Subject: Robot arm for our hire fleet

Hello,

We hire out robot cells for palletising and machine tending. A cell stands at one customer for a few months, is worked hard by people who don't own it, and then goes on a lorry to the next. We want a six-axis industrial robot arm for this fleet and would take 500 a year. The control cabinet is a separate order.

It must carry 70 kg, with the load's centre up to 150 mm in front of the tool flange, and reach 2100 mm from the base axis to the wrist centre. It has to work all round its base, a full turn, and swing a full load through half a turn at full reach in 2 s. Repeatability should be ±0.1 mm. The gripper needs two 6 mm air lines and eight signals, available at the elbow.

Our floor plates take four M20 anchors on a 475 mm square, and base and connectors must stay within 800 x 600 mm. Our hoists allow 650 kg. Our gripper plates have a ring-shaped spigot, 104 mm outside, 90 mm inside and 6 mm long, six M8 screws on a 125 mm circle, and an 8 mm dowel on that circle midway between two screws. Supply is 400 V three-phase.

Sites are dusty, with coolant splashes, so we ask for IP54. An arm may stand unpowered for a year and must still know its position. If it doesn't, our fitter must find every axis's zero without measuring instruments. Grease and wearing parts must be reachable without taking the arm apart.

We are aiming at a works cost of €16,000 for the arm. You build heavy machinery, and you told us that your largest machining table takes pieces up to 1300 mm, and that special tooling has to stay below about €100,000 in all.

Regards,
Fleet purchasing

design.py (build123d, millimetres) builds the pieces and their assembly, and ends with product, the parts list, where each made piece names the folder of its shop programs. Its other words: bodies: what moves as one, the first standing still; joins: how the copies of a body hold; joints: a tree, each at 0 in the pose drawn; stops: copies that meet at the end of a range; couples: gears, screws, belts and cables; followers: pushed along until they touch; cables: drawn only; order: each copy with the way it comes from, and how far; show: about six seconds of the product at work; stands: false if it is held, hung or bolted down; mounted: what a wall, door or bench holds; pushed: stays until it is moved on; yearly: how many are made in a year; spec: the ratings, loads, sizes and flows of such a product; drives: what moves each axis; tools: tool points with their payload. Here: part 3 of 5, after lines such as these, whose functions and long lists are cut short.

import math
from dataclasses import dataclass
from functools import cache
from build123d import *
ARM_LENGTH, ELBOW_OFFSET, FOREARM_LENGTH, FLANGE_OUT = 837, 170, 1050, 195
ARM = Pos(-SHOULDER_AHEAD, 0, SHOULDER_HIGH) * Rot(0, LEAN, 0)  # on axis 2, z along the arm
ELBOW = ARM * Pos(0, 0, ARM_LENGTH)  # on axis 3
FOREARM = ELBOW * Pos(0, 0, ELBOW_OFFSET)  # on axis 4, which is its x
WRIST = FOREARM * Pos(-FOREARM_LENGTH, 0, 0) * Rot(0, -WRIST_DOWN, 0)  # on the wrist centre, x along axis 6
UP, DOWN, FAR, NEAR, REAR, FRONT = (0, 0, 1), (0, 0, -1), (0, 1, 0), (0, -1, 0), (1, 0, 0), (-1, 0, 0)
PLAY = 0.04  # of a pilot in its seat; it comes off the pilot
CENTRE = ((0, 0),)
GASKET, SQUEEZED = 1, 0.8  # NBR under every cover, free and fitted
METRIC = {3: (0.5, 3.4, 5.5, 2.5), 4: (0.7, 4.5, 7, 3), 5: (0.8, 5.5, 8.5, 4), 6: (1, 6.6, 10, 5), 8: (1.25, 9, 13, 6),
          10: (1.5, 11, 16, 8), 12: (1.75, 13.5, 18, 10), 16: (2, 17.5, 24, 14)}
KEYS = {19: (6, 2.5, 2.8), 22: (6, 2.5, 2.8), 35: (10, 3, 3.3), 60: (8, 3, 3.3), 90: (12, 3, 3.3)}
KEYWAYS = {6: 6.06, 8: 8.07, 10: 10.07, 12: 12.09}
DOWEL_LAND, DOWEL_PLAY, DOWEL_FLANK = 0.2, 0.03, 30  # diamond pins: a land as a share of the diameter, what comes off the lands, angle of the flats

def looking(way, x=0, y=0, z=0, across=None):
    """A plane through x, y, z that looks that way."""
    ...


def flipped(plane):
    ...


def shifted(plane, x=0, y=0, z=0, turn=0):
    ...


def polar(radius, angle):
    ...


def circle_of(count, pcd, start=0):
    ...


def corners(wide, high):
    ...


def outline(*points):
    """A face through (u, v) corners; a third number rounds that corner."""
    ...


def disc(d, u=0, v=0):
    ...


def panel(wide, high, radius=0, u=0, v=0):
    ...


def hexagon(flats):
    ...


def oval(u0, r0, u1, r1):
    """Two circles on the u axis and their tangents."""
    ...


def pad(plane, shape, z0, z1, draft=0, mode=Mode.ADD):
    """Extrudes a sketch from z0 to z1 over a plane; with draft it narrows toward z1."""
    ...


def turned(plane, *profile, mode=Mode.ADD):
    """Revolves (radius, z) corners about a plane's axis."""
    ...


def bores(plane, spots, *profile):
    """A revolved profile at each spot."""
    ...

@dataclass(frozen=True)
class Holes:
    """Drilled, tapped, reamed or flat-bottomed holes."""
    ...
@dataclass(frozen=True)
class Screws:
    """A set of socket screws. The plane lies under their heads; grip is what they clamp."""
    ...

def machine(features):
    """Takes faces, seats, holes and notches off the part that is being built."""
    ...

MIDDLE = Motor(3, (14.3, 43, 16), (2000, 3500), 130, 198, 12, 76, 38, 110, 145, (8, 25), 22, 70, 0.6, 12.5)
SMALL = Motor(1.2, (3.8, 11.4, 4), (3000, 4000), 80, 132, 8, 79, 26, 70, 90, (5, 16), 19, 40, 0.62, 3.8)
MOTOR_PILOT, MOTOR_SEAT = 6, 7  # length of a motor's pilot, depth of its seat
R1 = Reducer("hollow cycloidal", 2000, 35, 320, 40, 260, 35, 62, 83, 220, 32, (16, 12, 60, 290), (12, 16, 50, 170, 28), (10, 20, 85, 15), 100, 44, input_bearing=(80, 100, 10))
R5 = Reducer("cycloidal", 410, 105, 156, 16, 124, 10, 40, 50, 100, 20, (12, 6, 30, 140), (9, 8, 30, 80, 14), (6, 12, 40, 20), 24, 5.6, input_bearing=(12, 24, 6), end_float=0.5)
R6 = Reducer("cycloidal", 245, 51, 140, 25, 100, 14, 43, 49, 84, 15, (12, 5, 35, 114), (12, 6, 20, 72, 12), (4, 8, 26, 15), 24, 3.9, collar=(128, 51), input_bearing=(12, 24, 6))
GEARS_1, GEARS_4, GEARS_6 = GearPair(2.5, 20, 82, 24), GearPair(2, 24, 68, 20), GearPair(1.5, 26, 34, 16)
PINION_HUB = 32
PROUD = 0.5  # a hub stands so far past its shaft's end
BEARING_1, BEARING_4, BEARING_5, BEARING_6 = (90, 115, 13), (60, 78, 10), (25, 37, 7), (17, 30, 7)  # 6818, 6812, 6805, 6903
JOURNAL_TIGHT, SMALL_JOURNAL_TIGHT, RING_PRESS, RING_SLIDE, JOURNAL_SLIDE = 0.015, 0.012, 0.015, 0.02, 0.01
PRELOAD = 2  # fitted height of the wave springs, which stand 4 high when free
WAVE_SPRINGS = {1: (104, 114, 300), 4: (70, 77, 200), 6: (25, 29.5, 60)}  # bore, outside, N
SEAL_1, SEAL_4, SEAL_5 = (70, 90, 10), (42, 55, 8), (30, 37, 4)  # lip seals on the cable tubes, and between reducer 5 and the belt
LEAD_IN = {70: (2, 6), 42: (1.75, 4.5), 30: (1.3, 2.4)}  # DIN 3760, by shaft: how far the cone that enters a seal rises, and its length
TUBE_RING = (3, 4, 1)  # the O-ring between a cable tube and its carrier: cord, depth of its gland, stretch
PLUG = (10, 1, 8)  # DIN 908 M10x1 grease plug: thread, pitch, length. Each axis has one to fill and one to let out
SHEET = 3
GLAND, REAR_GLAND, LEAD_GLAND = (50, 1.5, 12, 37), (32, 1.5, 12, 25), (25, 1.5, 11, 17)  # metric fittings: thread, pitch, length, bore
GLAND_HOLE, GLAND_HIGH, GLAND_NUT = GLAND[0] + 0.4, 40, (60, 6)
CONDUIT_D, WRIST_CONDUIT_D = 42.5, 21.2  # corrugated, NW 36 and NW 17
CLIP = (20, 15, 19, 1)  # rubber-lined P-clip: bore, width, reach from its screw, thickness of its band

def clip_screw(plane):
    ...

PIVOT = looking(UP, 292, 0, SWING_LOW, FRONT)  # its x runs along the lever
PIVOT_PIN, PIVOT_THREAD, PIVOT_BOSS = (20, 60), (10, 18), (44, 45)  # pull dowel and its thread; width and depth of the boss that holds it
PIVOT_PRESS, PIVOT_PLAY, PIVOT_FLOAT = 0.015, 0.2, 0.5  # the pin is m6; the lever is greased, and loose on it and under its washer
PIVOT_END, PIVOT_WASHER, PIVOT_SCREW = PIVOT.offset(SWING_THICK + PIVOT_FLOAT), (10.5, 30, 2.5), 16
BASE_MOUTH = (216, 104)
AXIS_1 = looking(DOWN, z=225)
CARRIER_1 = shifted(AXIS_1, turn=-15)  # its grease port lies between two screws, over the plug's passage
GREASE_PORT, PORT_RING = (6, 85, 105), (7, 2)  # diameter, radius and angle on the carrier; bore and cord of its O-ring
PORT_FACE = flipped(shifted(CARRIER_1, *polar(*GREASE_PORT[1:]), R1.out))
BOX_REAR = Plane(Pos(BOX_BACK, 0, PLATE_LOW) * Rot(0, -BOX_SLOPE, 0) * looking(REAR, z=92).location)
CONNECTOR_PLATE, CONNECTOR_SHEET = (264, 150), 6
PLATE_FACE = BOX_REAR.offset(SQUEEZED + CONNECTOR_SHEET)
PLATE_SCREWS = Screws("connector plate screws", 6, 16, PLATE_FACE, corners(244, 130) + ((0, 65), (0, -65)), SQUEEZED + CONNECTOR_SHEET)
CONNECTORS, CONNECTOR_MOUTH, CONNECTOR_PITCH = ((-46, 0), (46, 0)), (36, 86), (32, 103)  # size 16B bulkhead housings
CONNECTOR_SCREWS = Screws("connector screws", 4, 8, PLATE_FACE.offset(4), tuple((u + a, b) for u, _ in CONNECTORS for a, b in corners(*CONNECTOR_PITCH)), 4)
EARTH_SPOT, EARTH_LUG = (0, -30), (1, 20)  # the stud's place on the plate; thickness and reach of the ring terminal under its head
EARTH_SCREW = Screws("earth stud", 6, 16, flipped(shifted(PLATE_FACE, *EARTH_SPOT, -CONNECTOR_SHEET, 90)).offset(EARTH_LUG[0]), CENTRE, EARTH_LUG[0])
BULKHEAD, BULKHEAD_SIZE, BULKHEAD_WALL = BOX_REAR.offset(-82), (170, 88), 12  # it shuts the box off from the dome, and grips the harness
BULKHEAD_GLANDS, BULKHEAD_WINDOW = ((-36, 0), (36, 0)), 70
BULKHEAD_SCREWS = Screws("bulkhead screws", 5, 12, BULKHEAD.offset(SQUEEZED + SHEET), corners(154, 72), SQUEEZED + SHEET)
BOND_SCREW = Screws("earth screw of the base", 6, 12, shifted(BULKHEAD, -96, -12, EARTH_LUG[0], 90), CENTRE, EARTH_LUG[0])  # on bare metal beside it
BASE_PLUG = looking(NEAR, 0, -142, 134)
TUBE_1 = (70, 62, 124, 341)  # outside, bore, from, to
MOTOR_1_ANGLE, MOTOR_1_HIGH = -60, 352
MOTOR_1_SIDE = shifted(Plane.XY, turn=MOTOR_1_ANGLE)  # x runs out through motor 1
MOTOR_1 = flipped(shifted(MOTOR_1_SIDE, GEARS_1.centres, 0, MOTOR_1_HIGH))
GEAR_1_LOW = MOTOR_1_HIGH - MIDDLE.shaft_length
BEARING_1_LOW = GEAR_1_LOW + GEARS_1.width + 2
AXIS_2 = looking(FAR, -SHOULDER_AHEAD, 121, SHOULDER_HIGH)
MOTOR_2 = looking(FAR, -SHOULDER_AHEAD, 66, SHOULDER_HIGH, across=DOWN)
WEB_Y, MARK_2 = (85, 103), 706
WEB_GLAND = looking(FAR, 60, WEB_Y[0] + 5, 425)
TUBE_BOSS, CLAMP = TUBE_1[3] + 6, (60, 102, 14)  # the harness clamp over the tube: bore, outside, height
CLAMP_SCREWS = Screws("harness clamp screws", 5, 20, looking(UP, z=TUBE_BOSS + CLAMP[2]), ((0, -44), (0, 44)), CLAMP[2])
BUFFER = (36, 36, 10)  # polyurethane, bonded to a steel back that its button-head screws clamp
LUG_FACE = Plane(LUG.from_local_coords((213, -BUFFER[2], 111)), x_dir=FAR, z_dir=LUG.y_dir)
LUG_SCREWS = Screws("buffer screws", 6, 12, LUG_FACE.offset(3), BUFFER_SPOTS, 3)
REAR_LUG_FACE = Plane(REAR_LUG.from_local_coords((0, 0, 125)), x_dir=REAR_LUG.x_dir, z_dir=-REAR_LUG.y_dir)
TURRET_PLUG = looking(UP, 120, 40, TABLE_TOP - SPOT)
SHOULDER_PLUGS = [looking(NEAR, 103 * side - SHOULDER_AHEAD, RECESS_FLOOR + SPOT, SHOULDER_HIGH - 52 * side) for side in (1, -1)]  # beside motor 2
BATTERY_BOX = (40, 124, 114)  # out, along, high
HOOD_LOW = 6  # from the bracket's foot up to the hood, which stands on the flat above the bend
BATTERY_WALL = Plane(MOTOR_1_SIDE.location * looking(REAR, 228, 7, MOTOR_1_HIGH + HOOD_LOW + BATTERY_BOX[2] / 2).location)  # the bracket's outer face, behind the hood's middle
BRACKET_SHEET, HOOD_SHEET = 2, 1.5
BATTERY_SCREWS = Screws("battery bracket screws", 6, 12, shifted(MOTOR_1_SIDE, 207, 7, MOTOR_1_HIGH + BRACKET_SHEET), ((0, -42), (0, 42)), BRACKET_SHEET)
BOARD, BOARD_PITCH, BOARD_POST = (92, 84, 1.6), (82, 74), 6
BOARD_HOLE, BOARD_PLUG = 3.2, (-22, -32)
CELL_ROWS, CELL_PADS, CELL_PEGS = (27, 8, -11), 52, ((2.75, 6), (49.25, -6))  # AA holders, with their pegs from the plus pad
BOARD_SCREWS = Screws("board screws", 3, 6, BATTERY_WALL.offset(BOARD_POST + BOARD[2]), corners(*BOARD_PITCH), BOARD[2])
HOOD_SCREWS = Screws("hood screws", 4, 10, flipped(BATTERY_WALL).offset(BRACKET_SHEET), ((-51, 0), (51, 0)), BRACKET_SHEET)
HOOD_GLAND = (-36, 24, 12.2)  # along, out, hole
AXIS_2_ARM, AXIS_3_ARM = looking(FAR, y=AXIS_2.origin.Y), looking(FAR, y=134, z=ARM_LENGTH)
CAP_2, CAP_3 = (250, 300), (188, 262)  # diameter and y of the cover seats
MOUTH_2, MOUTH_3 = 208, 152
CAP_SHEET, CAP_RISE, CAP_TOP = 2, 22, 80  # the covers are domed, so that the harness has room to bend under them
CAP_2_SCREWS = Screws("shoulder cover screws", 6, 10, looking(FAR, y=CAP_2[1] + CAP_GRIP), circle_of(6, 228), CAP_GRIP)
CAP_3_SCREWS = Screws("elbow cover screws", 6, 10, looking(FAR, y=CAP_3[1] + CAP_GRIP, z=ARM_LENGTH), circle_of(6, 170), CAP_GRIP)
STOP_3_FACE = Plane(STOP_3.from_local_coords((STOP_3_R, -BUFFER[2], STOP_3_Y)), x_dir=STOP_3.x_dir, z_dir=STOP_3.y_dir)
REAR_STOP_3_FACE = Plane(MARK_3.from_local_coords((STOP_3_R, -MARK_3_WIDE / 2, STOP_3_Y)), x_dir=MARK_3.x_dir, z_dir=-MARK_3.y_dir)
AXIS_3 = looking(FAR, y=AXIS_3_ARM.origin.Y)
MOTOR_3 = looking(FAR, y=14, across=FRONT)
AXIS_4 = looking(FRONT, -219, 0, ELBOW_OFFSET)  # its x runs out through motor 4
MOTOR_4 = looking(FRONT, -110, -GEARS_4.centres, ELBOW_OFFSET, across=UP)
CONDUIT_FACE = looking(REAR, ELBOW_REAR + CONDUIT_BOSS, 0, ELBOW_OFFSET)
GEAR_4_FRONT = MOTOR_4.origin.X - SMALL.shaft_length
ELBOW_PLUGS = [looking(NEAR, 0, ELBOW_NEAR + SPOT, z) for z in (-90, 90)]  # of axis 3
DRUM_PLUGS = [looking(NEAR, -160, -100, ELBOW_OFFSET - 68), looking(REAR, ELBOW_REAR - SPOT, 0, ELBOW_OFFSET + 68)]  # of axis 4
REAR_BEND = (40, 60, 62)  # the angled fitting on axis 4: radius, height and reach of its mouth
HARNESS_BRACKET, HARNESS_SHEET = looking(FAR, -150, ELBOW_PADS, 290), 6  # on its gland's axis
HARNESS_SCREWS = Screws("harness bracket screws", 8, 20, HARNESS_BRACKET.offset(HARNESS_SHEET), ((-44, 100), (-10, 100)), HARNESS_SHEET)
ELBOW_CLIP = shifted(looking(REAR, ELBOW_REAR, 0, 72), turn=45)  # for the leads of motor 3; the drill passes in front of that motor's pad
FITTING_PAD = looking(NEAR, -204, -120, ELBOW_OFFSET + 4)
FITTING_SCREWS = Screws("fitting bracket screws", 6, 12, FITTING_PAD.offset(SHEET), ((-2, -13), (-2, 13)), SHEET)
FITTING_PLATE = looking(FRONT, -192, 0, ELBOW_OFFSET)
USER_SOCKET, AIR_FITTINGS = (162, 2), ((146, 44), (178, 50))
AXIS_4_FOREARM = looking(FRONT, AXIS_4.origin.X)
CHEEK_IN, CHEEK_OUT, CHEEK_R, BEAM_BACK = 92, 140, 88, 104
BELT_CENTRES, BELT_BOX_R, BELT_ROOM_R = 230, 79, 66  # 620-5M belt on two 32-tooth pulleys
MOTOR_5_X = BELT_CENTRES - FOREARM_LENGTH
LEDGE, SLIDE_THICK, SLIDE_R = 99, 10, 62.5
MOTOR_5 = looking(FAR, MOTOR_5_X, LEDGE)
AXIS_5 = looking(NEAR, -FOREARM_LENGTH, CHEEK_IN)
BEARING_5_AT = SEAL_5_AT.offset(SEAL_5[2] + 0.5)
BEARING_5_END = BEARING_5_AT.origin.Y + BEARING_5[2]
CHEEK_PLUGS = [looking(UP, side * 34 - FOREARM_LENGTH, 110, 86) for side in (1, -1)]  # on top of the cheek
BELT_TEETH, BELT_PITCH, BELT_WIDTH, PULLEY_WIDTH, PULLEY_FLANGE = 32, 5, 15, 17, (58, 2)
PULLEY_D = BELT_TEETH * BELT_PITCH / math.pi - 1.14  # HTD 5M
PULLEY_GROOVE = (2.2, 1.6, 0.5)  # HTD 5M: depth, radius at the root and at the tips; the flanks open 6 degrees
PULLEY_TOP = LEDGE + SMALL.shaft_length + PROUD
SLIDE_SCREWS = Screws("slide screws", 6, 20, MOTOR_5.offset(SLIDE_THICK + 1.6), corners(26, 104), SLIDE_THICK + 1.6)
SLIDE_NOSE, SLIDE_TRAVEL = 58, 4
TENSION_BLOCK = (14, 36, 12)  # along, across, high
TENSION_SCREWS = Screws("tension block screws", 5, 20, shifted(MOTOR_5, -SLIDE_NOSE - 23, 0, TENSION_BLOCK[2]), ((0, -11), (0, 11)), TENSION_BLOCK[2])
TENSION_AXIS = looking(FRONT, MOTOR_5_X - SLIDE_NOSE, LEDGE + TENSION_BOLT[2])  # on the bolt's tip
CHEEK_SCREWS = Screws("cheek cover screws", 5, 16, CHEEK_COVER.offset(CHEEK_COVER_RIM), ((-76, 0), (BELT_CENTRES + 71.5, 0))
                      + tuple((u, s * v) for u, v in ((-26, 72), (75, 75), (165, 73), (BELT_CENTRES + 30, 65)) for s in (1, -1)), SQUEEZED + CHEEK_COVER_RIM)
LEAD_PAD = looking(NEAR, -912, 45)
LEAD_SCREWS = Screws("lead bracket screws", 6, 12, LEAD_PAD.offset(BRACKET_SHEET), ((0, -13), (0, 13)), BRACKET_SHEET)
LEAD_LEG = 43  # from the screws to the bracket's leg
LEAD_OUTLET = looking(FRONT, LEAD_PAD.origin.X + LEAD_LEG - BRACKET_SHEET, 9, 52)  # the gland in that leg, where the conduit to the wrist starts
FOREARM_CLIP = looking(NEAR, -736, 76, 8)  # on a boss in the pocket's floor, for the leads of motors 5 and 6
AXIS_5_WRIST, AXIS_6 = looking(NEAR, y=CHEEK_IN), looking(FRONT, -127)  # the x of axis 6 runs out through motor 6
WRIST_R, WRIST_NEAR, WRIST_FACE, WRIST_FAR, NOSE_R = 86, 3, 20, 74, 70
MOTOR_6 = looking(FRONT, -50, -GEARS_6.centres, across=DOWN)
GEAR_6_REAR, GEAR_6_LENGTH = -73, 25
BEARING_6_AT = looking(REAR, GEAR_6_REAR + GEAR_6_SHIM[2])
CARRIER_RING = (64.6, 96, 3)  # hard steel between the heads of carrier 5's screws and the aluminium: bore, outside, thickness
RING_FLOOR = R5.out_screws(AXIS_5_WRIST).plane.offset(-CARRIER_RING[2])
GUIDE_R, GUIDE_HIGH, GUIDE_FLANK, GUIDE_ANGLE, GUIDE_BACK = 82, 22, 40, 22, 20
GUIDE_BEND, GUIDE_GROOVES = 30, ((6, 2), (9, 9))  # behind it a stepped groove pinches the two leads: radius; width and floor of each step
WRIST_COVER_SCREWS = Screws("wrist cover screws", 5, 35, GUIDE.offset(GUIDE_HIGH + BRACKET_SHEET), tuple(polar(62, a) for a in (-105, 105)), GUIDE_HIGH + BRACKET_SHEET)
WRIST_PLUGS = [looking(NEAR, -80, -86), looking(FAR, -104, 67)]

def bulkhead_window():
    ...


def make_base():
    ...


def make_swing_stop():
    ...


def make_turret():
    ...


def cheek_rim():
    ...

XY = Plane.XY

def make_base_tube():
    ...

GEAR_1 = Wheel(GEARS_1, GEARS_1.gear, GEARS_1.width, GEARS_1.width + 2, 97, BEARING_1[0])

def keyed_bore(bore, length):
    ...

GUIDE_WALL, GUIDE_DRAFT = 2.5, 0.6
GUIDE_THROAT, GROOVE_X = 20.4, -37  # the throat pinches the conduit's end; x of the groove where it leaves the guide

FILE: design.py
def guide_plan():
    """The outline of the wrist's cover, cut back at the front where the leads come out."""
    with BuildSketch() as plan:
        Circle(GUIDE_R)
        add(outline((MOTOR_6.origin.X + 2, GUIDE_R), (MOTOR_6.origin.X + 2, -38), (GROOVE_X + 7, -38, 4), (GROOVE_X + 7, -GUIDE_R), (GUIDE_R, -GUIDE_R), (GUIDE_R, GUIDE_R)), mode=Mode.INTERSECT)
    return plan.sketch.face()


def guide_groove(wide):
    """A quarter turn from the throat toward the cut-back."""
    centre = Rot(0, 0, GUIDE_ANGLE) * Pos(-GUIDE_BACK, -GUIDE_BEND)
    return (pierced(disc(2 * GUIDE_BEND + wide), (2 * GUIDE_BEND - wide, CENTRE)) & panel(42, 50, 0, -19, 25)).face().moved(centre)


def make_lead_guide():
    """A moulded tray, open toward the cover, with a pilot in the carrier ring."""
    flank, pilot, wall = GUIDE_FLANK + GUIDE_THROAT / 2, CARRIER_RING[0] / 2 - 0.3, GUIDE_WALL
    deep, hole = RING_FLOOR.origin.Y - WRIST_FACE - 0.5, METRIC[WRIST_COVER_SCREWS.size][1] / 2
    with BuildSketch() as plan:
        with Locations(Rot(0, 0, GUIDE_ANGLE) * Pos(-GUIDE_BACK, 0)):
            Rectangle(60, 2 * flank, align=(Align.MAX, Align.CENTER))
            with Locations((0, flank), (0, -flank)):
                Circle(GUIDE_FLANK)
        add(guide_plan(), mode=Mode.INTERSECT)
    with BuildSketch() as lobes:
        add(plan.sketch)
        add(guide_groove(GUIDE_GROOVES[-1][0]), mode=Mode.SUBTRACT)
    with BuildSketch() as pockets:
        for lobe in lobes.faces():
            add(Face(lobe.outer_wire().offset_2d(-wall)))
        with Locations(*WRIST_COVER_SCREWS.spots):
            Circle(hole + wall, mode=Mode.SUBTRACT)
    with BuildPart() as guide:
        pad(XY, plan.sketch.face(), 0, GUIDE_HIGH, GUIDE_DRAFT)
        for wide, floor in GUIDE_GROOVES:
            pad(XY, guide_groove(wide), GUIDE_HIGH, floor, GUIDE_DRAFT, Mode.SUBTRACT)
        for pocket in pockets.faces():
            pad(XY, pocket, GUIDE_HIGH, 2, GUIDE_DRAFT, Mode.SUBTRACT)
        turned(XY, (0, 0), (pilot, 0), (pilot - 0.15, 0.5 - deep), (pilot - 0.65, -deep), (pilot - wall + 0.3, -deep), (pilot - wall, -1.5), (0, -1.5))
        add(bores(XY, WRIST_COVER_SCREWS.spots, (0, 0), (hole, 0), (hole + 0.2, GUIDE_HIGH), (0, GUIDE_HIGH)), mode=Mode.SUBTRACT)
    return guide.part


# ================================================================ Sheet metal and gaskets
def pierced(shape, *holes):
    """A flat sketch less (diameter, spots) holes."""
    return Face(shape.outer_wire(), [disc(d, *spot).outer_wire() for d, spots in holes for spot in spots])


def clearance(screws):
    return METRIC[screws.size][1], screws.spots


def flat_piece(sketch, thick):
    with BuildPart() as piece:
        pad(XY, sketch, 0, thick)
    return piece.part


def connector_plate_blank():
    plate = pierced(panel(*CONNECTOR_PLATE, 8), clearance(PLATE_SCREWS))
    return Face(plate.outer_wire(), [*plate.inner_wires(), *[panel(*CONNECTOR_MOUTH, 2, *at).outer_wire() for at in CONNECTORS]])


CONNECTOR_TAPS = [Holes(s.name, looking(UP, z=CONNECTOR_SHEET), spots, s.size, CONNECTOR_SHEET, "tap", True) for s, spots in ((CONNECTOR_SCREWS, CONNECTOR_SCREWS.spots), (EARTH_SCREW, (EARTH_SPOT,)))]


def make_connector_plate():
    with BuildPart() as plate:
        pad(XY, connector_plate_blank(), 0, CONNECTOR_SHEET)
        machine(CONNECTOR_TAPS)
    return plate.part


def bulkhead_blank():
    return pierced(panel(*BULKHEAD_SIZE, 8), clearance(BULKHEAD_SCREWS), (GLAND_HOLE, BULKHEAD_GLANDS))


def make_harness_plate():
    return flat_piece(bulkhead_blank(), SHEET)


def cap_profile(cap, mouth):
    """The inside of a domed cover, from the middle of its top out to its rim, with the radii of its corners."""
    return (GLAND_HOLE / 2, 0), (CAP_TOP / 2, 0, 4 * CAP_SHEET), (mouth / 2, CAP_RISE, 4 * CAP_SHEET), (cap[0] / 2 - 2, CAP_RISE)


def cap_holes(screws):
    return screws.on(looking(DOWN, z=CAP_RISE - CAP_SHEET)).clear(CAP_SHEET)


def domed_cover(cap, mouth, screws):
    """Spun; the inside of its top lies on z = 0"""
    hole, (top, _, knee), (foot, _, toe), rim = cap_profile(cap, mouth)
    shift = CAP_SHEET * math.tan(math.atan2(CAP_RISE, foot - top) / 2)
    with BuildPart() as cover:
        turned(XY, *cap_profile(cap, mouth), (rim[0], CAP_RISE - CAP_SHEET), (foot + shift, CAP_RISE - CAP_SHEET, toe - CAP_SHEET), (top + shift, -CAP_SHEET, knee + CAP_SHEET), (hole[0], -CAP_SHEET))
        machine([cap_holes(screws)])
    return cover.part


def make_shoulder_cover():
    return domed_cover(CAP_2, MOUTH_2, CAP_2_SCREWS)


def make_elbow_cover():
    return domed_cover(CAP_3, MOUTH_3, CAP_3_SCREWS)


def harness_bracket_blank():
    """Holds the elbow's end of the conduit, clear of the lower arm"""
    return pierced(outline((-57, 114, 6), (-57, 70, 40), (-38, -38, 30), (38, -38, 34), (38, 24, 30), (3, 70, 30), (3, 114, 6)), clearance(HARNESS_SCREWS), (GLAND_HOLE, CENTRE))


def make_harness_bracket():
    return flat_piece(harness_bracket_blank(), HARNESS_SHEET)


def carrier_ring_blank():
    return pierced(disc(CARRIER_RING[1]), (CARRIER_RING[0], CENTRE), clearance(R5.out_screws()))


def make_carrier_ring():
    return flat_piece(carrier_ring_blank(), CARRIER_RING[2])


def gasket_blank(outside, opening, screws):
    return Face(outside.outer_wire(), [opening.outer_wire(), *pierced(outside, clearance(screws)).inner_wires()])


def connector_gasket_blank():
    return gasket_blank(panel(*CONNECTOR_PLATE, 8), panel(*BASE_MOUTH, 10), PLATE_SCREWS)


def harness_gasket_blank():
    return gasket_blank(panel(*BULKHEAD_SIZE, 8), bulkhead_window(), BULKHEAD_SCREWS)


def cap_gasket_blank(cap, mouth, screws):
    return gasket_blank(disc(cap[0] - 4), disc(mouth), screws)


def cheek_gasket_blank():
    return gasket_blank(cheek_rim(), oval(0, BELT_ROOM_R, BELT_CENTRES, BELT_ROOM_R - 1), CHEEK_SCREWS)


def make_connector_gasket():
    return flat_piece(connector_gasket_blank(), GASKET)


def make_harness_gasket():
    return flat_piece(harness_gasket_blank(), GASKET)


def make_shoulder_gasket():
    return flat_piece(cap_gasket_blank(CAP_2, MOUTH_2, CAP_2_SCREWS), GASKET)


def make_elbow_gasket():
    return flat_piece(cap_gasket_blank(CAP_3, MOUTH_3, CAP_3_SCREWS), GASKET)


def make_cheek_gasket():
    return flat_piece(cheek_gasket_blank(), GASKET)


def wrist_cover_blank():
    return pierced(guide_plan(), clearance(WRIST_COVER_SCREWS), (4, [(u, -59) for u in (-6, 18, 42)]))


def make_wrist_cover():
    return flat_piece(wrist_cover_blank(), BRACKET_SHEET)


def pulley_flange_blank():
    return pierced(disc(PULLEY_FLANGE[0]), (METRIC[6][1], CENTRE))


def make_pulley_flange():
    return flat_piece(pulley_flange_blank(), PULLEY_FLANGE[1])


@dataclass(frozen=True)
class Angle:
    """A bracket with one bend along y, inner radius = thickness. Its foot lies on z = 0 toward -x, its leg's outer face is x = 0."""
    thick: float
    foot: float  # outside lengths
    leg: float
    bend: tuple  # y from, y to
    leg_corners: tuple  # (z, y, radius), from the bend's first end round to its second
    foot_holes: tuple  # (diameter, spots), with spots as (x, y)
    leg_holes: tuple  # with spots as (z, y)

    def foot_corners(self):
        return (-self.foot, self.bend[0], 4), (-self.foot, self.bend[1], 4)


def angle_bracket(a):
    t, (y0, y1) = a.thick, a.bend
    with BuildPart() as bracket:
        pad(XY, pierced(outline((-2 * t, y0), *a.foot_corners(), (-2 * t, y1)), *a.foot_holes), 0, t)
        pad(looking(FRONT, across=UP), pierced(outline((2 * t, y0), *a.leg_corners, (2 * t, y1)), *a.leg_holes), 0, t)
        revolve(Plane.XY * panel(t, y1 - y0, 0, 1.5 * t, (y0 + y1) / 2).moved(Pos(-2 * t, 0, 2 * t)), Axis((-2 * t, 0, 2 * t), FAR), 90)
    return bracket.part


FITTING_FOOT = shifted(FITTING_PAD, FITTING_PLATE.origin.X + SHEET - FITTING_PAD.origin.X)
FITTING_RISE, FITTING_SIDE = -FITTING_PAD.origin.Y, FITTING_PAD.origin.Z - ELBOW_OFFSET
FITTING_BRACKET = Angle(SHEET, 31, 76, (-24, 24), ((76, -24, 5), (76, 60, 5), (13, 60, 5), (13, 24)),
                        ((METRIC[6][1], [(u - FITTING_FOOT.origin.X + FITTING_PAD.origin.X, v) for u, v in FITTING_SCREWS.spots]),),
                        tuple((d, [(u - FITTING_RISE, v - FITTING_SIDE) for u, v in spots]) for d, spots in (
                            (20.4, [USER_SOCKET]), (METRIC[3][1], [(USER_SOCKET[0] + u, USER_SOCKET[1] + v) for u, v in corners(30, 30)]), (12.4, AIR_FITTINGS))))
LEAD_FOOT = shifted(LEAD_PAD, LEAD_LEG)
LEAD_BRACKET = Angle(BRACKET_SHEET, LEAD_LEG + 13, 90, (-22, 22), ((90, -22, 4), (90, 30, 4), (56, 30, 6), (56, 72, 16), (16, 72, 16), (16, 22, 4)),
                     ((METRIC[6][1], [(u - LEAD_LEG, v) for u, v in LEAD_SCREWS.spots]),), ((LEAD_GLAND[0] + 0.4, [(LEAD_PAD.origin.Y - LEAD_OUTLET.origin.Y, LEAD_OUTLET.origin.Z)]),))
BATTERY_FOOT = Plane(BATTERY_WALL.from_local_coords((0, -HOOD_LOW - BATTERY_BOX[2] / 2, 0)), x_dir=BATTERY_WALL.z_dir, z_dir=UP)
STANDOFF = {3: 4.2, 4: 7.1}  # self-clinching, by thread
BATTERY_BRACKET = Angle(BRACKET_SHEET, 31, HOOD_LOW + BATTERY_BOX[2], (-BATTERY_BOX[1] / 2, BATTERY_BOX[1] / 2),
                        ((HOOD_LOW + BATTERY_BOX[2], -BATTERY_BOX[1] / 2, 3), (HOOD_LOW + BATTERY_BOX[2], BATTERY_BOX[1] / 2, 3)),
                        ((METRIC[6][1], [tuple(BATTERY_FOOT.to_local_coords(p.position))[:2] for p in BATTERY_SCREWS.places()]),),
                        tuple((d, [(v + HOOD_LOW + BATTERY_BOX[2] / 2, u) for u, v in s.spots]) for d, s in ((STANDOFF[3], BOARD_SCREWS), (METRIC[4][1], HOOD_SCREWS))))


def make_fitting_bracket():
    return angle_bracket(FITTING_BRACKET)


def make_lead_bracket():
    return angle_bracket(LEAD_BRACKET)


def make_battery_bracket():
    return angle_bracket(BATTERY_BRACKET)


HOOD_EAR = (2.8, 5)  # the end walls reach so far round the corners, from this height on
HOOD_WELD = 4  # diameter of the bead that shuts each corner


def make_battery_hood():
    """A folded tray with welded corners; its bottom lies on z = 0."""
    t, (room, along, high) = HOOD_SHEET, BATTERY_BOX
    deep = room - SQUEEZED  # the posts stop on the bracket, and leave this much for the gasket
    with BuildPart() as hood:
        pad(XY, pierced(panel(along - 4 * t, high - 4 * t), (STANDOFF[4], HOOD_SCREWS.spots)), 0, t)
        for turn, out, wide in ((0, along / 2, high), (90, high / 2, along), (180, along / 2, high), (270, high / 2, along)):
            side, w = Rot(0, 0, turn) * Pos(out, 0, 0), wide / 2 - 2 * t
            ear, start = HOOD_EAR if turn % 180 == 0 else (0, 0)
            wall = [(start, -w), (start, -w - ear), (deep, -w - ear), (deep, w + ear), (start, w + ear), (start, w)] if ear else [(deep, -w), (deep, w)]
            holes = [(HOOD_GLAND[2], [(room - HOOD_GLAND[1], -HOOD_GLAND[0])])] if turn == 90 else []
            pad(Plane(side * looking(FRONT, across=UP).location), pierced(outline((2 * t, -w), *wall, (2 * t, w)), *holes), 0, t)
            revolve(panel(t, 2 * w, 0, -t / 2).moved(side * Pos(0, 0, 2 * t)), Axis((-2 * t, 0, 2 * t), FAR).located(side), 90)
        for spot in corners(along - HOOD_WELD - 0.5, high - HOOD_WELD - 0.5):
            pad(XY, disc(HOOD_WELD, *spot), t / 2, deep)
    return hood.part


def hood_gasket_blank():
    return Face(panel(*BATTERY_BOX[1:], 3).outer_wire(), [panel(BATTERY_BOX[1] - 12, BATTERY_BOX[2] - 12, 3).outer_wire()])


def make_hood_gasket():
    return flat_piece(hood_gasket_blank(), GASKET)


def make_battery_board():
    """Keeps the six encoders' turn counts while the power is off"""
    pegs = [(u - CELL_PADS / 2, row + v) for row in CELL_ROWS for u, v in CELL_PEGS]
    return flat_piece(pierced(panel(*BOARD[:2]), (BOARD_HOLE, BOARD_SCREWS.spots), (2.6, pegs)), BOARD[2])


# ================================================================ Bought parts
def ring(bore, outside, z0, z1):
    with BuildPart() as part:
        turned(XY, (bore / 2, z0), (outside / 2, z0), (outside / 2, z1), (bore / 2, z1))
    return part.part


def key_on(shaft, z0, z1):
    wide, high, _ = KEYS[shaft]
    pad(looking(REAR, z=(z0 + z1) / 2), panel(wide - 0.02, z1 - z0, wide / 2 - 0.1), shaft / 2 - 2, shaft / 2 + high)


def end_thread(z, way):
    return Holes("shaft end", looking(way, z=z), CENTRE, 6, 18, "tap")


def groove(d, z, cord):
    turned(XY, *[(d / 2 + u, z + v) for u, v in ((-0.8 * cord, -0.67 * cord), (1, -0.67 * cord), (1, 0.67 * cord), (-0.8 * cord, 0.67 * cord))], mode=Mode.SUBTRACT)


def motor_inside(m):
    """Journal, bearing outside and width, stator outside and bore, and the z of the wall behind the stator"""
    return m.shaft + 6, 2 * m.shaft + 6, round(m.shaft / 2), round(0.84 * m.frame), round(0.5 * m.frame), -round(0.66 * m.length)


def socket_ends(m):
    """Where the power and the encoder socket of a motor end."""
    if m is SMALL:
        return (m.frame / 2 + 6, 0, -98), (m.frame / 2 + 6, 0, -156)
    return (m.frame / 2 + 33, -46, 27 - m.length), (m.cap / 2 + 42, -46, 14 - m.length - m.cap_length)


def motor_case(m):
    s, f = m.frame / 2, m.flat
    journal, bearing, wide, stator, _, wall = motor_inside(m)
    end = -m.length - m.cap_length

    def section(inset, flat):
        quarter = ((s - inset, flat * s), (0.8 * s, (flat + 0.04) * s), (0.7 * s, 0.7 * s), ((flat + 0.04) * s, 0.8 * s), (flat * s, s - inset))
        return outline(*[(u * math.cos(a) - v * math.sin(a), u * math.sin(a) + v * math.cos(a)) for a in (0, math.pi / 2, math.pi, 3 * math.pi / 2) for u, v in quarter])

    with BuildPart() as case:
        pad(XY, pierced(panel(m.frame, m.frame, m.frame / 12), (METRIC[m.screw[0]][1], circle_of(4, m.pcd, 45))), -m.flange, 0)
        turned(XY, (0, 0), ((m.pilot - PLAY) / 2, 0), ((m.pilot - PLAY) / 2, MOTOR_PILOT - 0.5), (m.pilot / 2 - 0.5, MOTOR_PILOT), (m.pilot / 2 - 6, MOTOR_PILOT), (m.pilot / 2 - 8, 2), (0, 2))
        groove(m.pilot, 3, 2)
        pad(XY, section(0.6, f), -m.flange, -0.8 * m.length)
        pad(XY, section(1.2, f - 0.08), -0.8 * m.length, -m.length)
        pad(XY, section(0.6, f) if m is SMALL else panel(m.cap, m.cap, 14), -m.length, end)
        for (x, y, z), foot in zip(socket_ends(m), (s - 2, m.cap / 2 - 1)):
            if m is SMALL:
                pad(looking(REAR, z=z + 14), panel(20, 28, 3), foot - 1, x + 5)
            else:
                pad(looking(REAR, z=z), panel(27, 27, 3), foot, foot + 6)
                pad(looking(REAR, z=z), disc(24), foot, x)
                add(Solid.make_sphere(12.2).moved(Pos(x, 0, z)))
                turned(looking(NEAR, x, 0, z), (0, 0), (11.8, 0), (11.8, 26), (10, 26), (10, 29), (11, 29), (11, -y), (0, -y))
        # Rooms for bearings, stator, brake and encoder
        r = journal / 2 + 0.3
        turned(XY, (0, 3), (r, 3), (r, -2), (bearing / 2, -2), (bearing / 2, -2 - wide), (stator / 2, -3 - wide), (stator / 2, wall), (bearing / 2, wall), (bearing / 2, wall - wide),
               (r + 3, wall - wide), (r + 3, wall - wide - 2), (0.38 * m.frame, wall - wide - 2), (0.38 * m.frame, 5 - m.length), (r, 5 - m.length), (r, -m.length),
               (0.4 * m.cap, -m.length), (0.4 * m.cap, end + 3), (0, end + 3), mode=Mode.SUBTRACT)
    return case.part


def motor_stator(m):
    _, _, wide, outside, bore, wall = motor_inside(m)
    front, rear, head = -5 - wide, wall + 2, 0.08 * m.length
    with BuildPart() as stator:
        turned(XY, (bore / 2, front - head), (bore / 2 + 3, front - head), (bore / 2 + 3, front, 3), (outside / 2 - 4, front, 3), (outside / 2 - 4, front - head), (outside / 2, front - head),
               (outside / 2, rear + head), (outside / 2 - 4, rear + head), (outside / 2 - 4, rear, 3), (bore / 2 + 3, rear, 3), (bore / 2 + 3, rear + head), (bore / 2, rear + head))
    return stator.part


def motor_rotor(m):
    journal, _, wide, _, bore, wall = motor_inside(m)
    j, shaft, head, tail = journal / 2 - 0.03, (m.shaft - 0.02) / 2, 0.08 * m.length, -m.length - m.cap_length / 2
    with BuildPart() as rotor:
        turned(XY, (0, m.shaft_length), (shaft - 0.5, m.shaft_length), (shaft, m.shaft_length - 0.5), (shaft, m.shoulder), (j, m.shoulder), (j, -2.1 - wide), (j + 2, -2.1 - wide),
               (j + 2, -5 - wide - head), (bore / 2 - 0.7, -5 - wide - head), (bore / 2 - 0.7, wall + 2 + head), (j + 2, wall + 2 + head), (j + 2, wall + 0.1), (j, wall + 0.1),
               (j, 2 - m.length), (4.5, 2 - m.length), (4.5, tail), (0, tail))
        key_on(m.shaft, m.shaft_length / 3, m.shaft_length - 3)
        machine([end_thread(m.shaft_length, UP)])
    return rotor.part


def ball_bearing(bore, outside, wide):
    """For the inside of a bought unit, with rings and ball row as one"""
    a, b = bore / 2, outside / 2
    step, dip = (b - a) * 0.3, wide * 0.22
    with BuildPart() as bearing:
        turned(XY, (a, 0), (a + step, 0), (a + step, dip), (b - step, dip), (b - step, 0), (b, 0), (b, wide), (b - step, wide), (b - step, wide - dip), (a + step, wide - dip), (a + step, wide), (a, wide))
    return bearing.part


def motor_bearings(m, places):
    journal, outside, wide, _, _, wall = motor_inside(m)
    bearing = ball_bearing(journal, outside, wide)
    return [place * Pos(0, 0, z - wide) * bearing for place in places for z in (-2, wall)]


def motor_brake(m):
    journal, _, wide, _, _, wall = motor_inside(m)
    return ring(journal + 0.4, 0.72 * m.frame, 8 - m.length, wall - wide - 2)


def motor_encoder(m):
    return ring(9.2, 48, -m.length - 0.7 * m.cap_length, -m.length)


def reducer_case(r):
    pilot, rim, screws = (r.pilot_d - PLAY) / 2, r.flange_d / 2, r.case_screws()
    guard, reach = r.collar or (0, 0)
    nose = [(guard / 2, r.flange), (guard / 2, reach, 1), (pilot, reach), (pilot, r.nose)] if guard else [(pilot, r.flange), (pilot, r.nose)]
    with BuildPart() as case:
        turned(XY, (r.bore / 2, -r.pilot), (pilot - 1, -r.pilot), (pilot, 1 - r.pilot), (pilot, 0), (rim - 1, 0), (rim, 1), (rim, r.flange, 6 if r.rear_bolts else 1), *nose, (r.bore / 2, r.nose))
        groove(r.pilot_d, r.ring, 3)
        machine([screws.tapped(through=r.flange)] if r.rear_bolts else [screws.clear()] + [screws.sunk(reach - r.flange)] * bool(guard))
        pad(XY, disc(r.dowel[0], *r.case_dowel), 0, r.dowel[0], mode=Mode.SUBTRACT)
    return case.part


def carrier_threads(r):
    screws = r.out_screws()
    return screws.clear(r.out - r.back) if r.through_bolts else screws.tapped()


def reducer_carrier(r, tube=0, port=None):
    """tube: the cable tube that passes through it; port: a grease port in its output face."""
    hub, out, inner, plate = r.hub / 2 - 0.03, (r.out_d - PLAY) / 2, r.input_d / 2 + 0.05, r.out - r.out_plate
    d, _, radius, angle = r.dowel
    gland, floor = tube / 2 + 0.8 * TUBE_RING[0], r.out - TUBE_RING[1]
    bore = [(gland + 0.7, r.out), (gland, r.out - 0.7), (gland, floor), (tube / 2 + 0.5, floor)] if tube else [(0, r.out)]
    seat = [(bore[-1][0], plate), (inner, plate)]
    if r.input_bearing:  # its outer ring slides in up to a shoulder
        journal, outside, wide = r.input_bearing
        race, shoulder, mouth = (outside + RING_SLIDE) / 2, outside / 2 - (outside - journal) / 8, r.input_end - wide
        seat = [(bore[-1][0], plate + 1), (shoulder, plate + 1), (shoulder, plate), (race, plate), (race, mouth), (inner, mouth - 1)]
    ports = [Holes("grease port", XY.offset(r.out), (polar(*port[1:]),), port[0], r.out_plate + r.tier, "flat")] if port else []
    with BuildPart() as carrier:
        turned(XY, (inner, r.back), (hub, r.back), (hub, r.back + r.tier), (inner, r.back + r.tier))
        turned(XY, (inner, plate - r.tier), (hub, plate - r.tier), (hub, plate + 0.1), (out, plate + 0.1), (out, r.out - 1), (out - 1, r.out), *bore, *seat)
        for spot in r.posts:
            pad(XY, disc(r.post, *spot), r.back + r.tier, plate - r.tier)
        machine([Holes("crank bearings", XY.offset(plate), circle_of(3, r.crank_circle), r.crank, plate - r.back, "flat"), carrier_threads(r),
                 Holes("dowel", XY.offset(r.out), (polar(radius, angle),), d, d, "flat"), *ports])
    return carrier.part


def reducer_disc(r):
    """Cycloid disc, without its lobes"""
    return flat_piece(pierced(disc(r.bore - 3, 0, 1), (r.input_d + 4, CENTRE), (r.crank + 2, circle_of(3, r.crank_circle)), (r.post + 2, r.posts)), r.tier - 0.6)


def reducer_crank(r):
    """Crankshaft with its spur gear, without the teeth"""
    gear, low = (r.crank_circle - r.input_d) / 2 - 0.2, r.back + r.tier + 0.2
    with BuildPart() as crank:
        turned(XY, (0, 1 - r.pilot), (gear, 1 - r.pilot), (gear, r.back - 1), (r.crank / 2, r.back - 1), (r.crank / 2, low), (r.crank / 2 + 1, low),
               (r.crank / 2 + 1, low + 2 * r.tier - 0.4), (r.crank / 2, low + 2 * r.tier - 0.4), (r.crank / 2, r.out - r.out_plate), (0, r.out - r.out_plate))
    return crank.part


def reducer_bearings(r, plane):
    return [plane * Pos(0, 0, r.back + k * r.tier) * part for part in [ball_bearing(r.hub, r.bore, r.tier)] for k in (0, 3)]


def reducer_discs(r, plane):
    middle = r.back + 2 * r.tier
    return [plane * Pos(0, 0, middle) * Rot(turn, 0, 0) * Pos(0, 0, 0.5) * part for part in [reducer_disc(r)] for turn in (0, 180)]


def reducer_cranks(r, plane):
    return [plane * Pos(*spot) * part for part in [reducer_crank(r)] for spot in circle_of(3, r.crank_circle)]


def reducer_seal(r):
    return ring(r.out_d, r.bore, r.nose - 8, r.nose)


def input_nose(r):
    """The corners of an input's front end, whose shoulder touches the inner ring of its bearing."""
    journal, outside, wide = r.input_bearing
    shoulder, back = journal / 2 + (outside - journal) / 8, r.input_end - wide
    return [(journal / 2, r.input_end), (journal / 2, back), (shoulder, back), (shoulder, back - 1.5), (r.input_d / 2, back - 1.5)]


def input_bearing(r):
    return Pos(0, 0, r.input_end - r.input_bearing[2]) * ball_bearing(*r.input_bearing)


def input_sleeve(r, bore, gear, shoulder, end):
    """The hollow input of reducers 1 and 4, with a key for the centre gear."""
    seat = (gear.bore + JOURNAL_TIGHT) / 2
    with BuildPart() as sleeve:
        turned(XY, (bore / 2, r.input_end), *input_nose(r), (r.input_d / 2, shoulder), (seat, shoulder), (seat, end + 0.5), (seat - 0.5, end), (bore / 2, end))
        key_on(gear.bore, shoulder - gear.width + 1, shoulder - 1)
    return sleeve.part


def draw_bolt(m, plane):
    """Draws an input gear onto the shoulder of a motor's shaft."""
    return Screws("draw bolt", 6, 25, plane.offset(m.shaft_length + 11), CENTRE, 10)


def input_gear(r, m, flange):
    """The input of reducers 2 and 3, bored for the motor's keyed shaft; flange is the motor's z."""
    wide, _, deep = KEYS[m.shaft]
    start, floor, top = flange + m.shoulder, flange + m.shaft_length + 1, r.out - r.out_plate - 0.2
    bolt = draw_bolt(m, XY.offset(flange))
    with BuildPart() as gear:
        turned(XY, (m.shaft / 2 + 1, start), (r.input_d / 2, start), (r.input_d / 2, top), (0, top), (0, floor), (m.shaft / 2, floor), (m.shaft / 2, start + 1))
        pad(XY, panel(m.shaft / 2 + deep, KEYWAYS[wide], 0, (m.shaft / 2 + deep) / 2), start, floor, mode=Mode.SUBTRACT)
        machine([bolt.clear(), bolt.sunk(top - bolt.plane.origin.Z)])
    return gear.part


INPUT_5_END, INPUT_6_END = CHEEK_IN - PULLEY_TOP + PROUD, AXIS_6.origin.X - GEAR_6_REAR + PROUD
KEYED_SEAT = (SMALL.shaft - 0.02) / 2


def input_head(r, captive=True):
    """The corners of a solid input within its reducer. Without the collar that keeps it captive, it slides in from behind."""
    body, collar = r.input_d / 2, r.back + r.tier + r.end_float
    return [(0, r.input_end), *input_nose(r)] + [(body, collar + 2), (body + 1.5, collar + 2), (body + 1.5, collar), (body, collar)] * captive


def input_shaft_5():
    """With the seal's track, the bearing's journal and the pulley's seat."""
    shoulder, (rise, cone) = CHEEK_IN - BEARING_5_AT.origin.Y, LEAD_IN[SEAL_5[0]]
    track, start, race, step = SEAL_5[0] / 2, shoulder + SEAL_5[2] + 1, (BEARING_5[0] - JOURNAL_SLIDE) / 2, shoulder - BEARING_5[2] + PROUD
    with BuildPart() as shaft:
        turned(XY, *input_head(R5), (R5.input_d / 2, start), (track, start), (track, shoulder + cone), (track - rise, shoulder), (race, shoulder), (race, step + 0.5), (race - 0.5, step),
               (KEYED_SEAT, step), (KEYED_SEAT, INPUT_5_END + 0.5), (KEYED_SEAT - 0.5, INPUT_5_END), (0, INPUT_5_END))
        key_on(SMALL.shaft, INPUT_5_END + 2, step - 2)
        machine([end_thread(INPUT_5_END, DOWN)])
    return shaft.part


def input_shaft_6():
    """With the gear's seat, and behind it the journal of the bearing that takes the mesh's force and keeps the gear on."""
    shoulder, race, end = INPUT_6_END - PROUD + GEAR_6_LENGTH, (BEARING_6[0] + SMALL_JOURNAL_TIGHT) / 2, AXIS_6.origin.X - BEARING_6_AT.origin.X - BEARING_6[2]
    with BuildPart() as shaft:
        turned(XY, *input_head(R6, captive=False), (R6.input_d / 2, shoulder), (KEYED_SEAT, shoulder), (KEYED_SEAT, INPUT_6_END + 0.5), (KEYED_SEAT - 0.5, INPUT_6_END),
               (race, INPUT_6_END), (race, end + 0.5), (race - 0.5, end), (0, end))
        key_on(SMALL.shaft, INPUT_6_END + 2, shoulder - 2)
    return shaft.part


MOTOR_PULLEY = (PINION_HUB, PULLEY_TOP - LEDGE - SMALL.shoulder)  # hub, length
REDUCER_PULLEY = (28, PULLEY_TOP - BEARING_5_END)  # its hub clamps the inner ring


def pulley(hub, length):
    """HTD 5M: teeth from z = 0, then the inner flange and the hub"""
    deep, root, tip = PULLEY_GROOVE
    with BuildSketch() as teeth:
        Circle(PULLEY_D / 2)
        with PolarLocations(PULLEY_D / 2 - deep + root, BELT_TEETH):
            add(oval(0, root, 1, root + math.sin(math.radians(6))), mode=Mode.SUBTRACT)
        fillet(teeth.vertices().filter_by(lambda v: math.hypot(v.X, v.Y) > PULLEY_D / 2 - 0.01), tip)
    with BuildPart() as wheel:
        pad(XY, teeth.sketch.face(), 0, PULLEY_WIDTH)
        pad(XY, disc(PULLEY_FLANGE[0]), PULLEY_WIDTH, PULLEY_WIDTH + PULLEY_FLANGE[1])
        pad(XY, disc(hub), PULLEY_WIDTH + PULLEY_FLANGE[1], length)
        keyed_bore(SMALL.shaft, length)
    return wheel.part


def bearing_ring(size, outer, share=0.32):
    """The inner ring has that share of the section, and its ball row is a bead that runs in the outer ring's race"""
    bore, outside, wide = size
    r, ball = (bore + share * (outside - bore)) / 2 + 0.05 * outer, (outside - bore) / 12 + 0.05 * outer
    with BuildPart() as part:
        add(ring(2 * r, outside, 0, wide) if outer else ring(bore, 2 * r, 0, wide))
        with Locations((0, 0, wide / 2)):
            Torus(r - 0.05 * outer, ball, mode=Mode.SUBTRACT if outer else Mode.ADD)
    return part.part


def wave_spring(n):
    """At its fitted height, without its waves"""
    return ring(*WAVE_SPRINGS[n][:2], 0, PRELOAD)


def lip_seal(size):
    bore, outside, wide = size
    a, b, wall = bore / 2, outside / 2, (outside - bore) / 10
    with BuildPart() as seal:
        turned(XY, (b, 0), (b, wide), (a + wall / 2, wide), (a + wall / 2, wide / 2), (a - 0.2, wide / 4), (a + 1.25 * wall, wide / 10), (a + 1.5 * wall, 0.8 * wide),
               (b - wall, 0.8 * wide), (b - wall, 0))
    return seal.part


def o_ring_bore(seat, cord):
    return round(seat - 1.6 * cord)


def o_ring_of(bore, cord):
    with BuildPart() as seal:
        Torus((bore + cord) / 2, cord / 2)
    return seal.part


def o_ring(seat, cord):
    return o_ring_of(o_ring_bore(seat, cord), cord)


@cache
def socket_screw(size, length):
    _, _, head, key = METRIC[size]
    with BuildPart() as screw:
        turned(XY, (0, -length), (size / 2 - 0.5, -length), (size / 2, 0.5 - length), (size / 2, 0), (head / 2, 0), (head / 2, 0.9 * size), (head / 2 - 0.1 * size, size), (0, size))
        pad(XY, hexagon(key), 0.45 * size, size, mode=Mode.SUBTRACT)
    return screw.part


def button_screw(size, length):
    """ISO 7380."""
    r, head, high = size / 2, 0.875 * size, 0.55 * size
    with BuildPart() as screw:
        turned(XY, (0, -length), (r - 0.5, -length), (r, 0.5 - length), (r, 0), (head, 0), (head, 0.15 * high), (0.8 * head, 0.7 * high, r), (0.44 * head, high), (0, high))
        pad(XY, hexagon({6: 4, 8: 5, 10: 6}[size]), 0.2 * size, high, mode=Mode.SUBTRACT)
    return screw.part


def fitted(screws, link=Location()):
    return [place * socket_screw(screws.size, screws.length) for place in screws.places(link)]


@cache
def nut(size, flats, high):
    return flat_piece(pierced(hexagon(flats), (size, CENTRE)), high)


def hex_bolt(size, length):
    with BuildPart() as bolt:
        pad(XY, hexagon(10), 0, 4)
        pad(XY, disc(size), -length, 0)
    return bolt.part

def dowel(d, length):
    """Diamond pin. Its round end, up to z = d, is pressed into the reducer with x along the radius; the two lands clock the mating piece, and leave its centring to the pilot."""
    r, land, slope = (d - DOWEL_PLAY) / 2, DOWEL_LAND * d / 2, math.tan(math.radians(DOWEL_FLANK))
    tip = math.sqrt(r ** 2 - land ** 2) + land / slope
    with BuildPart() as pin:
        turned(XY, (0, 0), (0.4 * d, 0), (d / 2, 0.1 * d), (d / 2, d), (r, d), (r, length - 0.1 * d), (0.4 * d, length), (0, length))
        for side in (1, -1):
            pad(XY, outline((0, tip), (side * tip * slope, 0), (0, -tip), (side * d, -tip), (side * d, tip)), d, length, mode=Mode.SUBTRACT)
    return pin.part


def case_dowel(r):
    return Pos(*r.case_dowel, r.dowel[0]) * Rot(180, 0, 0) * dowel(r.dowel[0], 2 * r.dowel[0])


PIN_THREAD = Holes("pulling thread", XY, CENTRE, *PIVOT_THREAD, "tap")


def pivot_pin():
    """ISO 8735; z = 0 is its tapped end."""
    r, length = (PIVOT_PIN[0] + PIVOT_PRESS) / 2, PIVOT_PIN[1]
    with BuildPart() as pin:
        turned(XY, (0, -length), (r - 0.7, -length), (r, 2.5 - length), (r, -1), (r - 0.5, 0), (0, 0))
        machine([PIN_THREAD])
    return pin.part


def grease_plug():
    with BuildPart() as plug:
        turned(XY, (0, -PLUG[2]), (PLUG[0] / 2, -PLUG[2]), (PLUG[0] / 2, 0), (7, 0), (7, 3, 1), (0, 3))
        pad(XY, hexagon(5), -2, 3, mode=Mode.SUBTRACT)
    return plug.part


def stop_buffer():
    with BuildPart() as buffer:
        pad(XY, panel(*BUFFER[:2], 3), 0, BUFFER[2])
        screws = LUG_SCREWS.on(XY.offset(LUG_SCREWS.grip))
        machine([screws.clear(), screws.sunk(BUFFER[2] - screws.grip)])
    return buffer.part


def fitting(thread, length, flats, bore, *body):
    """A panel fitting: thread below z = 0, a hexagon, then its turned body."""
    with BuildPart() as part:
        pad(XY, pierced(hexagon(flats), (bore, CENTRE)), 0, 4)
        turned(XY, (bore / 2, -length), (thread / 2, -length), (thread / 2, 4), *body, (bore / 2, body[-1][1]))
    return part.part


def conduit_gland(size=GLAND, conduit=CONDUIT_D, high=GLAND_HIGH):
    """Its insert grips the leads, and the conduit swivels in its mouth. Insert and swivel are left out"""
    thread, _, length, bore = size
    r = conduit / 2 + 3
    return fitting(thread, length, thread + 5, bore, (r, 4), (r, high / 4 + 2), (r + 2, high / 4 + 2), (r + 2, high, 2), (r - 2, high))


def conduit_elbow():
    """Turns the leads toward +x."""
    (thread, _, length, bore), (bend, high, reach) = REAR_GLAND, REAR_BEND
    with BuildPart() as elbow:
        add(fitting(thread, length, thread + 6, bore, (18.5, 4), (18.5, 8), (17, 8), (17, 12), (19, 12), (19, 17), (17, 17), (17, high - bend)))
        revolve(XY.offset(high - bend) * pierced(disc(34), (bore, CENTRE)), Axis((bend, 0, high - bend), FAR), 90)
        turned(looking(REAR, bend, 0, high), (bore / 2, 0), (17, 0), (17, 4), (19, 4), (19, reach - bend, 2), (bore / 2, reach - bend))
    return elbow.part


def harness_clamp():
    """Its rubber inserts grip the leads, the wear sleeve and the conduit's end, and shut the tube. They and its split are left out"""
    bore, outside, high = CLAMP
    return flat_piece(pierced(disc(outside), (bore, CENTRE), clearance(CLAMP_SCREWS)), high)


def user_socket():
    with BuildPart() as socket:
        add(fitting(20, 14, 27, 12, (13, 4), (13, 7), (17, 7), (17, 22)))
        turned(XY, (0, 22), (17, 22), (17, 26, 2), (0, 26))
    return socket.part


def air_fitting():
    return fitting(12, 12, 17, 6, (8.5, 4), (8.5, 14), (7, 14), (7, 19), (8, 19), (8, 22), (5.5, 22), (5.5, 26))


def small_gland():
    return fitting(12, 8, 15, 5, (6, 5.5), (8.4, 5.5), (8.4, 17), (6, 22))


CLIP_RING = (0, CLIP[2], CLIP[0] / 2 + 3)


def lead_clip():
    """Its tab lies on z = 0; the leads run along x. Band and lining are one piece"""
    bore, wide, reach, band = CLIP
    with BuildPart() as clip:
        pad(XY, pierced(outline((wide / 2, reach), (-wide / 2, reach), (-wide / 2, -7, 6), (wide / 2, -7, 6)), clearance(clip_screw(XY))), 0, 2 * band)
        turned(looking(REAR, *CLIP_RING), (bore / 2, -wide / 2), (bore / 2 + 2.8, -wide / 2), (bore / 2 + 2.8, wide / 2), (bore / 2, wide / 2))
    return clip.part


def bulkhead_connector():
    (wide, long), pitch = CONNECTOR_MOUTH, CONNECTOR_PITCH[1]
    with BuildPart() as connector:
        pad(XY, pierced(panel(43, pitch + 10, 4), (METRIC[4][1], corners(*CONNECTOR_PITCH))), 0, 4)
        pad(XY, panel(43, pitch - 10, 4), 4, 28)
        pad(XY, panel(wide - 2, long - 2, 2), -16, 0)
        pad(XY, panel(wide - 1, long - 1, 2), 16, 28, mode=Mode.SUBTRACT)
        pad(XY, panel(51, 10, 2), 14, 22)
    return connector.part


def ring_terminal():
    """Its tongue lies on z = 0; the wire comes from +x."""
    thick, reach = EARTH_LUG
    with BuildPart() as terminal:
        pad(XY, pierced(oval(0, 6, reach - 8, 2.5), (6.4, CENTRE)), 0, thick)
        turned(looking(REAR, z=3.2), (2, reach - 10), (3, reach - 10), (3, reach), (2, reach))
    return terminal.part


def toothed_belt():
    """Without its teeth"""
    inner = oval(0, PULLEY_D / 2, BELT_CENTRES, PULLEY_D / 2)
    return flat_piece(Face(oval(0, PULLEY_D / 2 + 1.7, BELT_CENTRES, PULLEY_D / 2 + 1.7).outer_wire(), [inner.outer_wire()]), BELT_WIDTH)


# ================================================================ Assembly
def copies(part, *places):
    return [place * part for place in places]


def at_spots(plane, spots):
    return [plane * Pos(*spot) for spot in spots]


def meshing(pair, motor):
    """Turns a motor's rotor so that a gap of its pinion looks along the line of centres."""
    return motor * Rot(0, 0, 180 / pair.pinion)


def on_shaft(rotor, m):
    """The outer face of what is keyed to a motor's shaft, looking back at the motor."""
    return rotor * Pos(0, 0, m.shaft_length + PROUD) * FLIP


FLIP = Rot(180, 0, 0)
CASE_1, OUT_1 = AXIS_1.location, CARRIER_1.location
CASE_2, OUT_2 = AXIS_2.location, ARM * AXIS_2_ARM.location
CASE_3, OUT_3 = ELBOW * AXIS_3.location, ARM * AXIS_3_ARM.location
CASE_4, OUT_4 = ELBOW * AXIS_4.location, FOREARM * AXIS_4_FOREARM.location
CASE_5, OUT_5 = FOREARM * AXIS_5.location, WRIST * AXIS_5_WRIST.location
CASE_6, OUT_6 = WRIST * AXIS_6.location, WRIST * AXIS_6.location
M1, M2, M3 = MOTOR_1.location, MOTOR_2.location, ELBOW * MOTOR_3.location
M4, M5, M6 = ELBOW * MOTOR_4.location, FOREARM * MOTOR_5.location, WRIST * MOTOR_6.location
LARGE_MOTORS, MEDIUM_MOTORS, SMALL_MOTORS = (M2,), (M1, M3), (M4, M5, M6)
ROTOR_1, ROTOR_4, ROTOR_6 = meshing(GEARS_1, M1), meshing(GEARS_4, M4), meshing(GEARS_6, M6 * Rot(0, 0, 90))
GEAR_1_AT = MOTOR_1_SIDE.location * Pos(0, 0, GEAR_1_LOW)
GEAR_4_AT = ELBOW * flipped(looking(FRONT, GEAR_4_FRONT, 0, ELBOW_OFFSET)).location
GEAR_6_AT = WRIST * looking(FRONT, GEAR_6_REAR).location
PULLEY_AT = FOREARM * looking(NEAR, -FOREARM_LENGTH, PULLEY_TOP).location
PULLEY_ENDS = [on_shaft(M5, SMALL) * FLIP, PULLEY_AT * FLIP]
GEAR_ENDS = [on_shaft(ROTOR_1, MIDDLE) * FLIP, on_shaft(ROTOR_4, SMALL) * FLIP, on_shaft(ROTOR_6, SMALL) * FLIP]
COVER_2, COVER_3 = (ARM * screws.plane.offset(CAP_RISE).location for screws in (CAP_2_SCREWS, CAP_3_SCREWS))  # the outer faces of their tops
HARNESS_GLANDS = [at * FLIP for at in at_spots(BULKHEAD.offset(SQUEEZED).location, BULKHEAD_GLANDS)]
BRACKET_GLAND = ELBOW * HARNESS_BRACKET.offset(HARNESS_SHEET).location
# Each large gland, and the wall between it and its nut
GLAND_WALLS = [(COVER_2, CAP_SHEET), (COVER_3, CAP_SHEET), (WEB_GLAND.location, WEB_GLAND.origin.Y - WEB_Y[0]), (BRACKET_GLAND, HARNESS_SHEET), *[(at, SHEET) for at in HARNESS_GLANDS]]
HOOD = BATTERY_WALL.location * Pos(0, 0, BATTERY_BOX[0]) * FLIP
HOOD_GLAND_AT = BATTERY_WALL.location * Pos(HOOD_GLAND[0], -BATTERY_BOX[2] / 2, HOOD_GLAND[1]) * Rot(90, 0, 0)
FITTINGS = ELBOW * FITTING_PLATE.location
TENSION = FOREARM * TENSION_AXIS.location
BLOCK_BACK = MOTOR_5_X - SLIDE_NOSE - TENSION_SCREWS.plane.origin.X + TENSION_BLOCK[0] / 2  # from the bolt's tip
ELBOW_INLET, WRIST_OUTLET = ELBOW * CONDUIT_FACE.location * Rot(0, 0, 50), FOREARM * LEAD_OUTLET.location
EARTH_NUT = PLATE_FACE.location * Pos(*EARTH_SPOT, 1.6)
PLUGS = [(body, link * plug.location) for body, link, plugs in (
    ("base", Location(), [BASE_PLUG]), ("turret", Location(), [TURRET_PLUG, *SHOULDER_PLUGS]), ("elbow", ELBOW, ELBOW_PLUGS + DRUM_PLUGS),
    ("forearm", FOREARM, CHEEK_PLUGS), ("wrist", WRIST, WRIST_PLUGS)) for plug in plugs]
CLIPS = ELBOW * ELBOW_CLIP.location, FOREARM * FOREARM_CLIP.location
BUFFERS = LUG_FACE.location, REAR_LUG_FACE.location, ARM * STOP_3_FACE.location, ARM * REAR_STOP_3_FACE.location

if __name__ == "__main__":
    assembly = Compound(children=[
        make_base(),  # Base-1
        Pos(0, 0, TUBE_1[2]) * make_base_tube(),  # Base tube-1
        OUT_1 * Pos(0, 0, R1.out - TUBE_RING[1] / 2) * o_ring_of(TUBE_1[0] - TUBE_RING[2], TUBE_RING[0]),  # Tube 1 O-ring-1
        PORT_FACE.offset(-0.375 * PORT_RING[1]).location * o_ring_of(*PORT_RING),  # Port O-ring-1
        BULKHEAD.location * make_harness_gasket(),  # Harness gasket-1
        BULKHEAD.offset(SQUEEZED).location * make_harness_plate(),  # Harness plate-1
        *fitted(BULKHEAD_SCREWS),  # Harness plate screw
        *copies(conduit_gland(), *HARNESS_GLANDS),  # Harness gland
        BOX_REAR.location * make_connector_gasket(),  # Connector gasket-1
        BOX_REAR.offset(SQUEEZED).location * make_connector_plate(),  # Connector plate-1
        *fitted(PLATE_SCREWS),  # Plate screw
        *copies(bulkhead_connector(), *at_spots(PLATE_FACE.location, CONNECTORS)),  # Connector
        *fitted(CONNECTOR_SCREWS),  # Connector screw
        *fitted(EARTH_SCREW),  # Earth screw
        *fitted(BOND_SCREW),  # Bond screw
        *copies(ring_terminal(), *[screw.plane.offset(-EARTH_LUG[0]).location for screw in (EARTH_SCREW, BOND_SCREW)]),  # Earth terminal
        EARTH_NUT * nut(6, 10, 5.2),  # Earth nut-1
        *copies(Pos(0, 0, -1.6) * ring(6.4, 12, 0, 1.6), EARTH_NUT, *SLIDE_SCREWS.places(FOREARM)),  # Washer
        *copies(grease_plug(), *[place for _, place in PLUGS]),  # Grease plug
        PIVOT_END.location * pivot_pin(),  # Pivot pin-1
        PIVOT.location * make_swing_stop(),  # Swing stop-1
        PIVOT_END.location * ring(*PIVOT_WASHER[:2], 0, PIVOT_WASHER[2]),  # Pivot washer-1
        PIVOT_END.offset(PIVOT_WASHER[2]).location * button_screw(PIVOT_THREAD[0], PIVOT_SCREW),  # Pivot screw-1
        make_turret(),  # Turret-1
        CASE_1 * reducer_case(R1),  # Reducer 1 case-1
        *reducer_bearings(R1, CASE_1),  # Reducer 1 main bearing
        CASE_1 * reducer_seal(R1),  # Reducer 1 seal-1
        CASE_1 * Pos(0, 0, R1.ring) * o_ring(R1.pilot_d, 3),  # Reducer 1 O-ring-1
        OUT_1 * reducer_carrier(R1, TUBE_1[0], GREASE_PORT),  # Reducer 1 carrier-1
        *reducer_discs(R1, OUT_1),  # Reducer 1 disc
        *reducer_cranks(R1, OUT_1),  # Reducer 1 crank
        CASE_1 * Rot(0, 0, -MOTOR_1_ANGLE) * input_sleeve(R1, TUBE_1[0] + 4, GEAR_1, AXIS_1.origin.Z - GEAR_1_LOW, AXIS_1.origin.Z - BEARING_1_LOW - BEARING_1[2]),  # Reducer 1 input-1
        CASE_1 * input_bearing(R1),  # Reducer 1 input bearing-1
        *fitted(R1.case_screws(), CASE_1),  # Case 1 screw
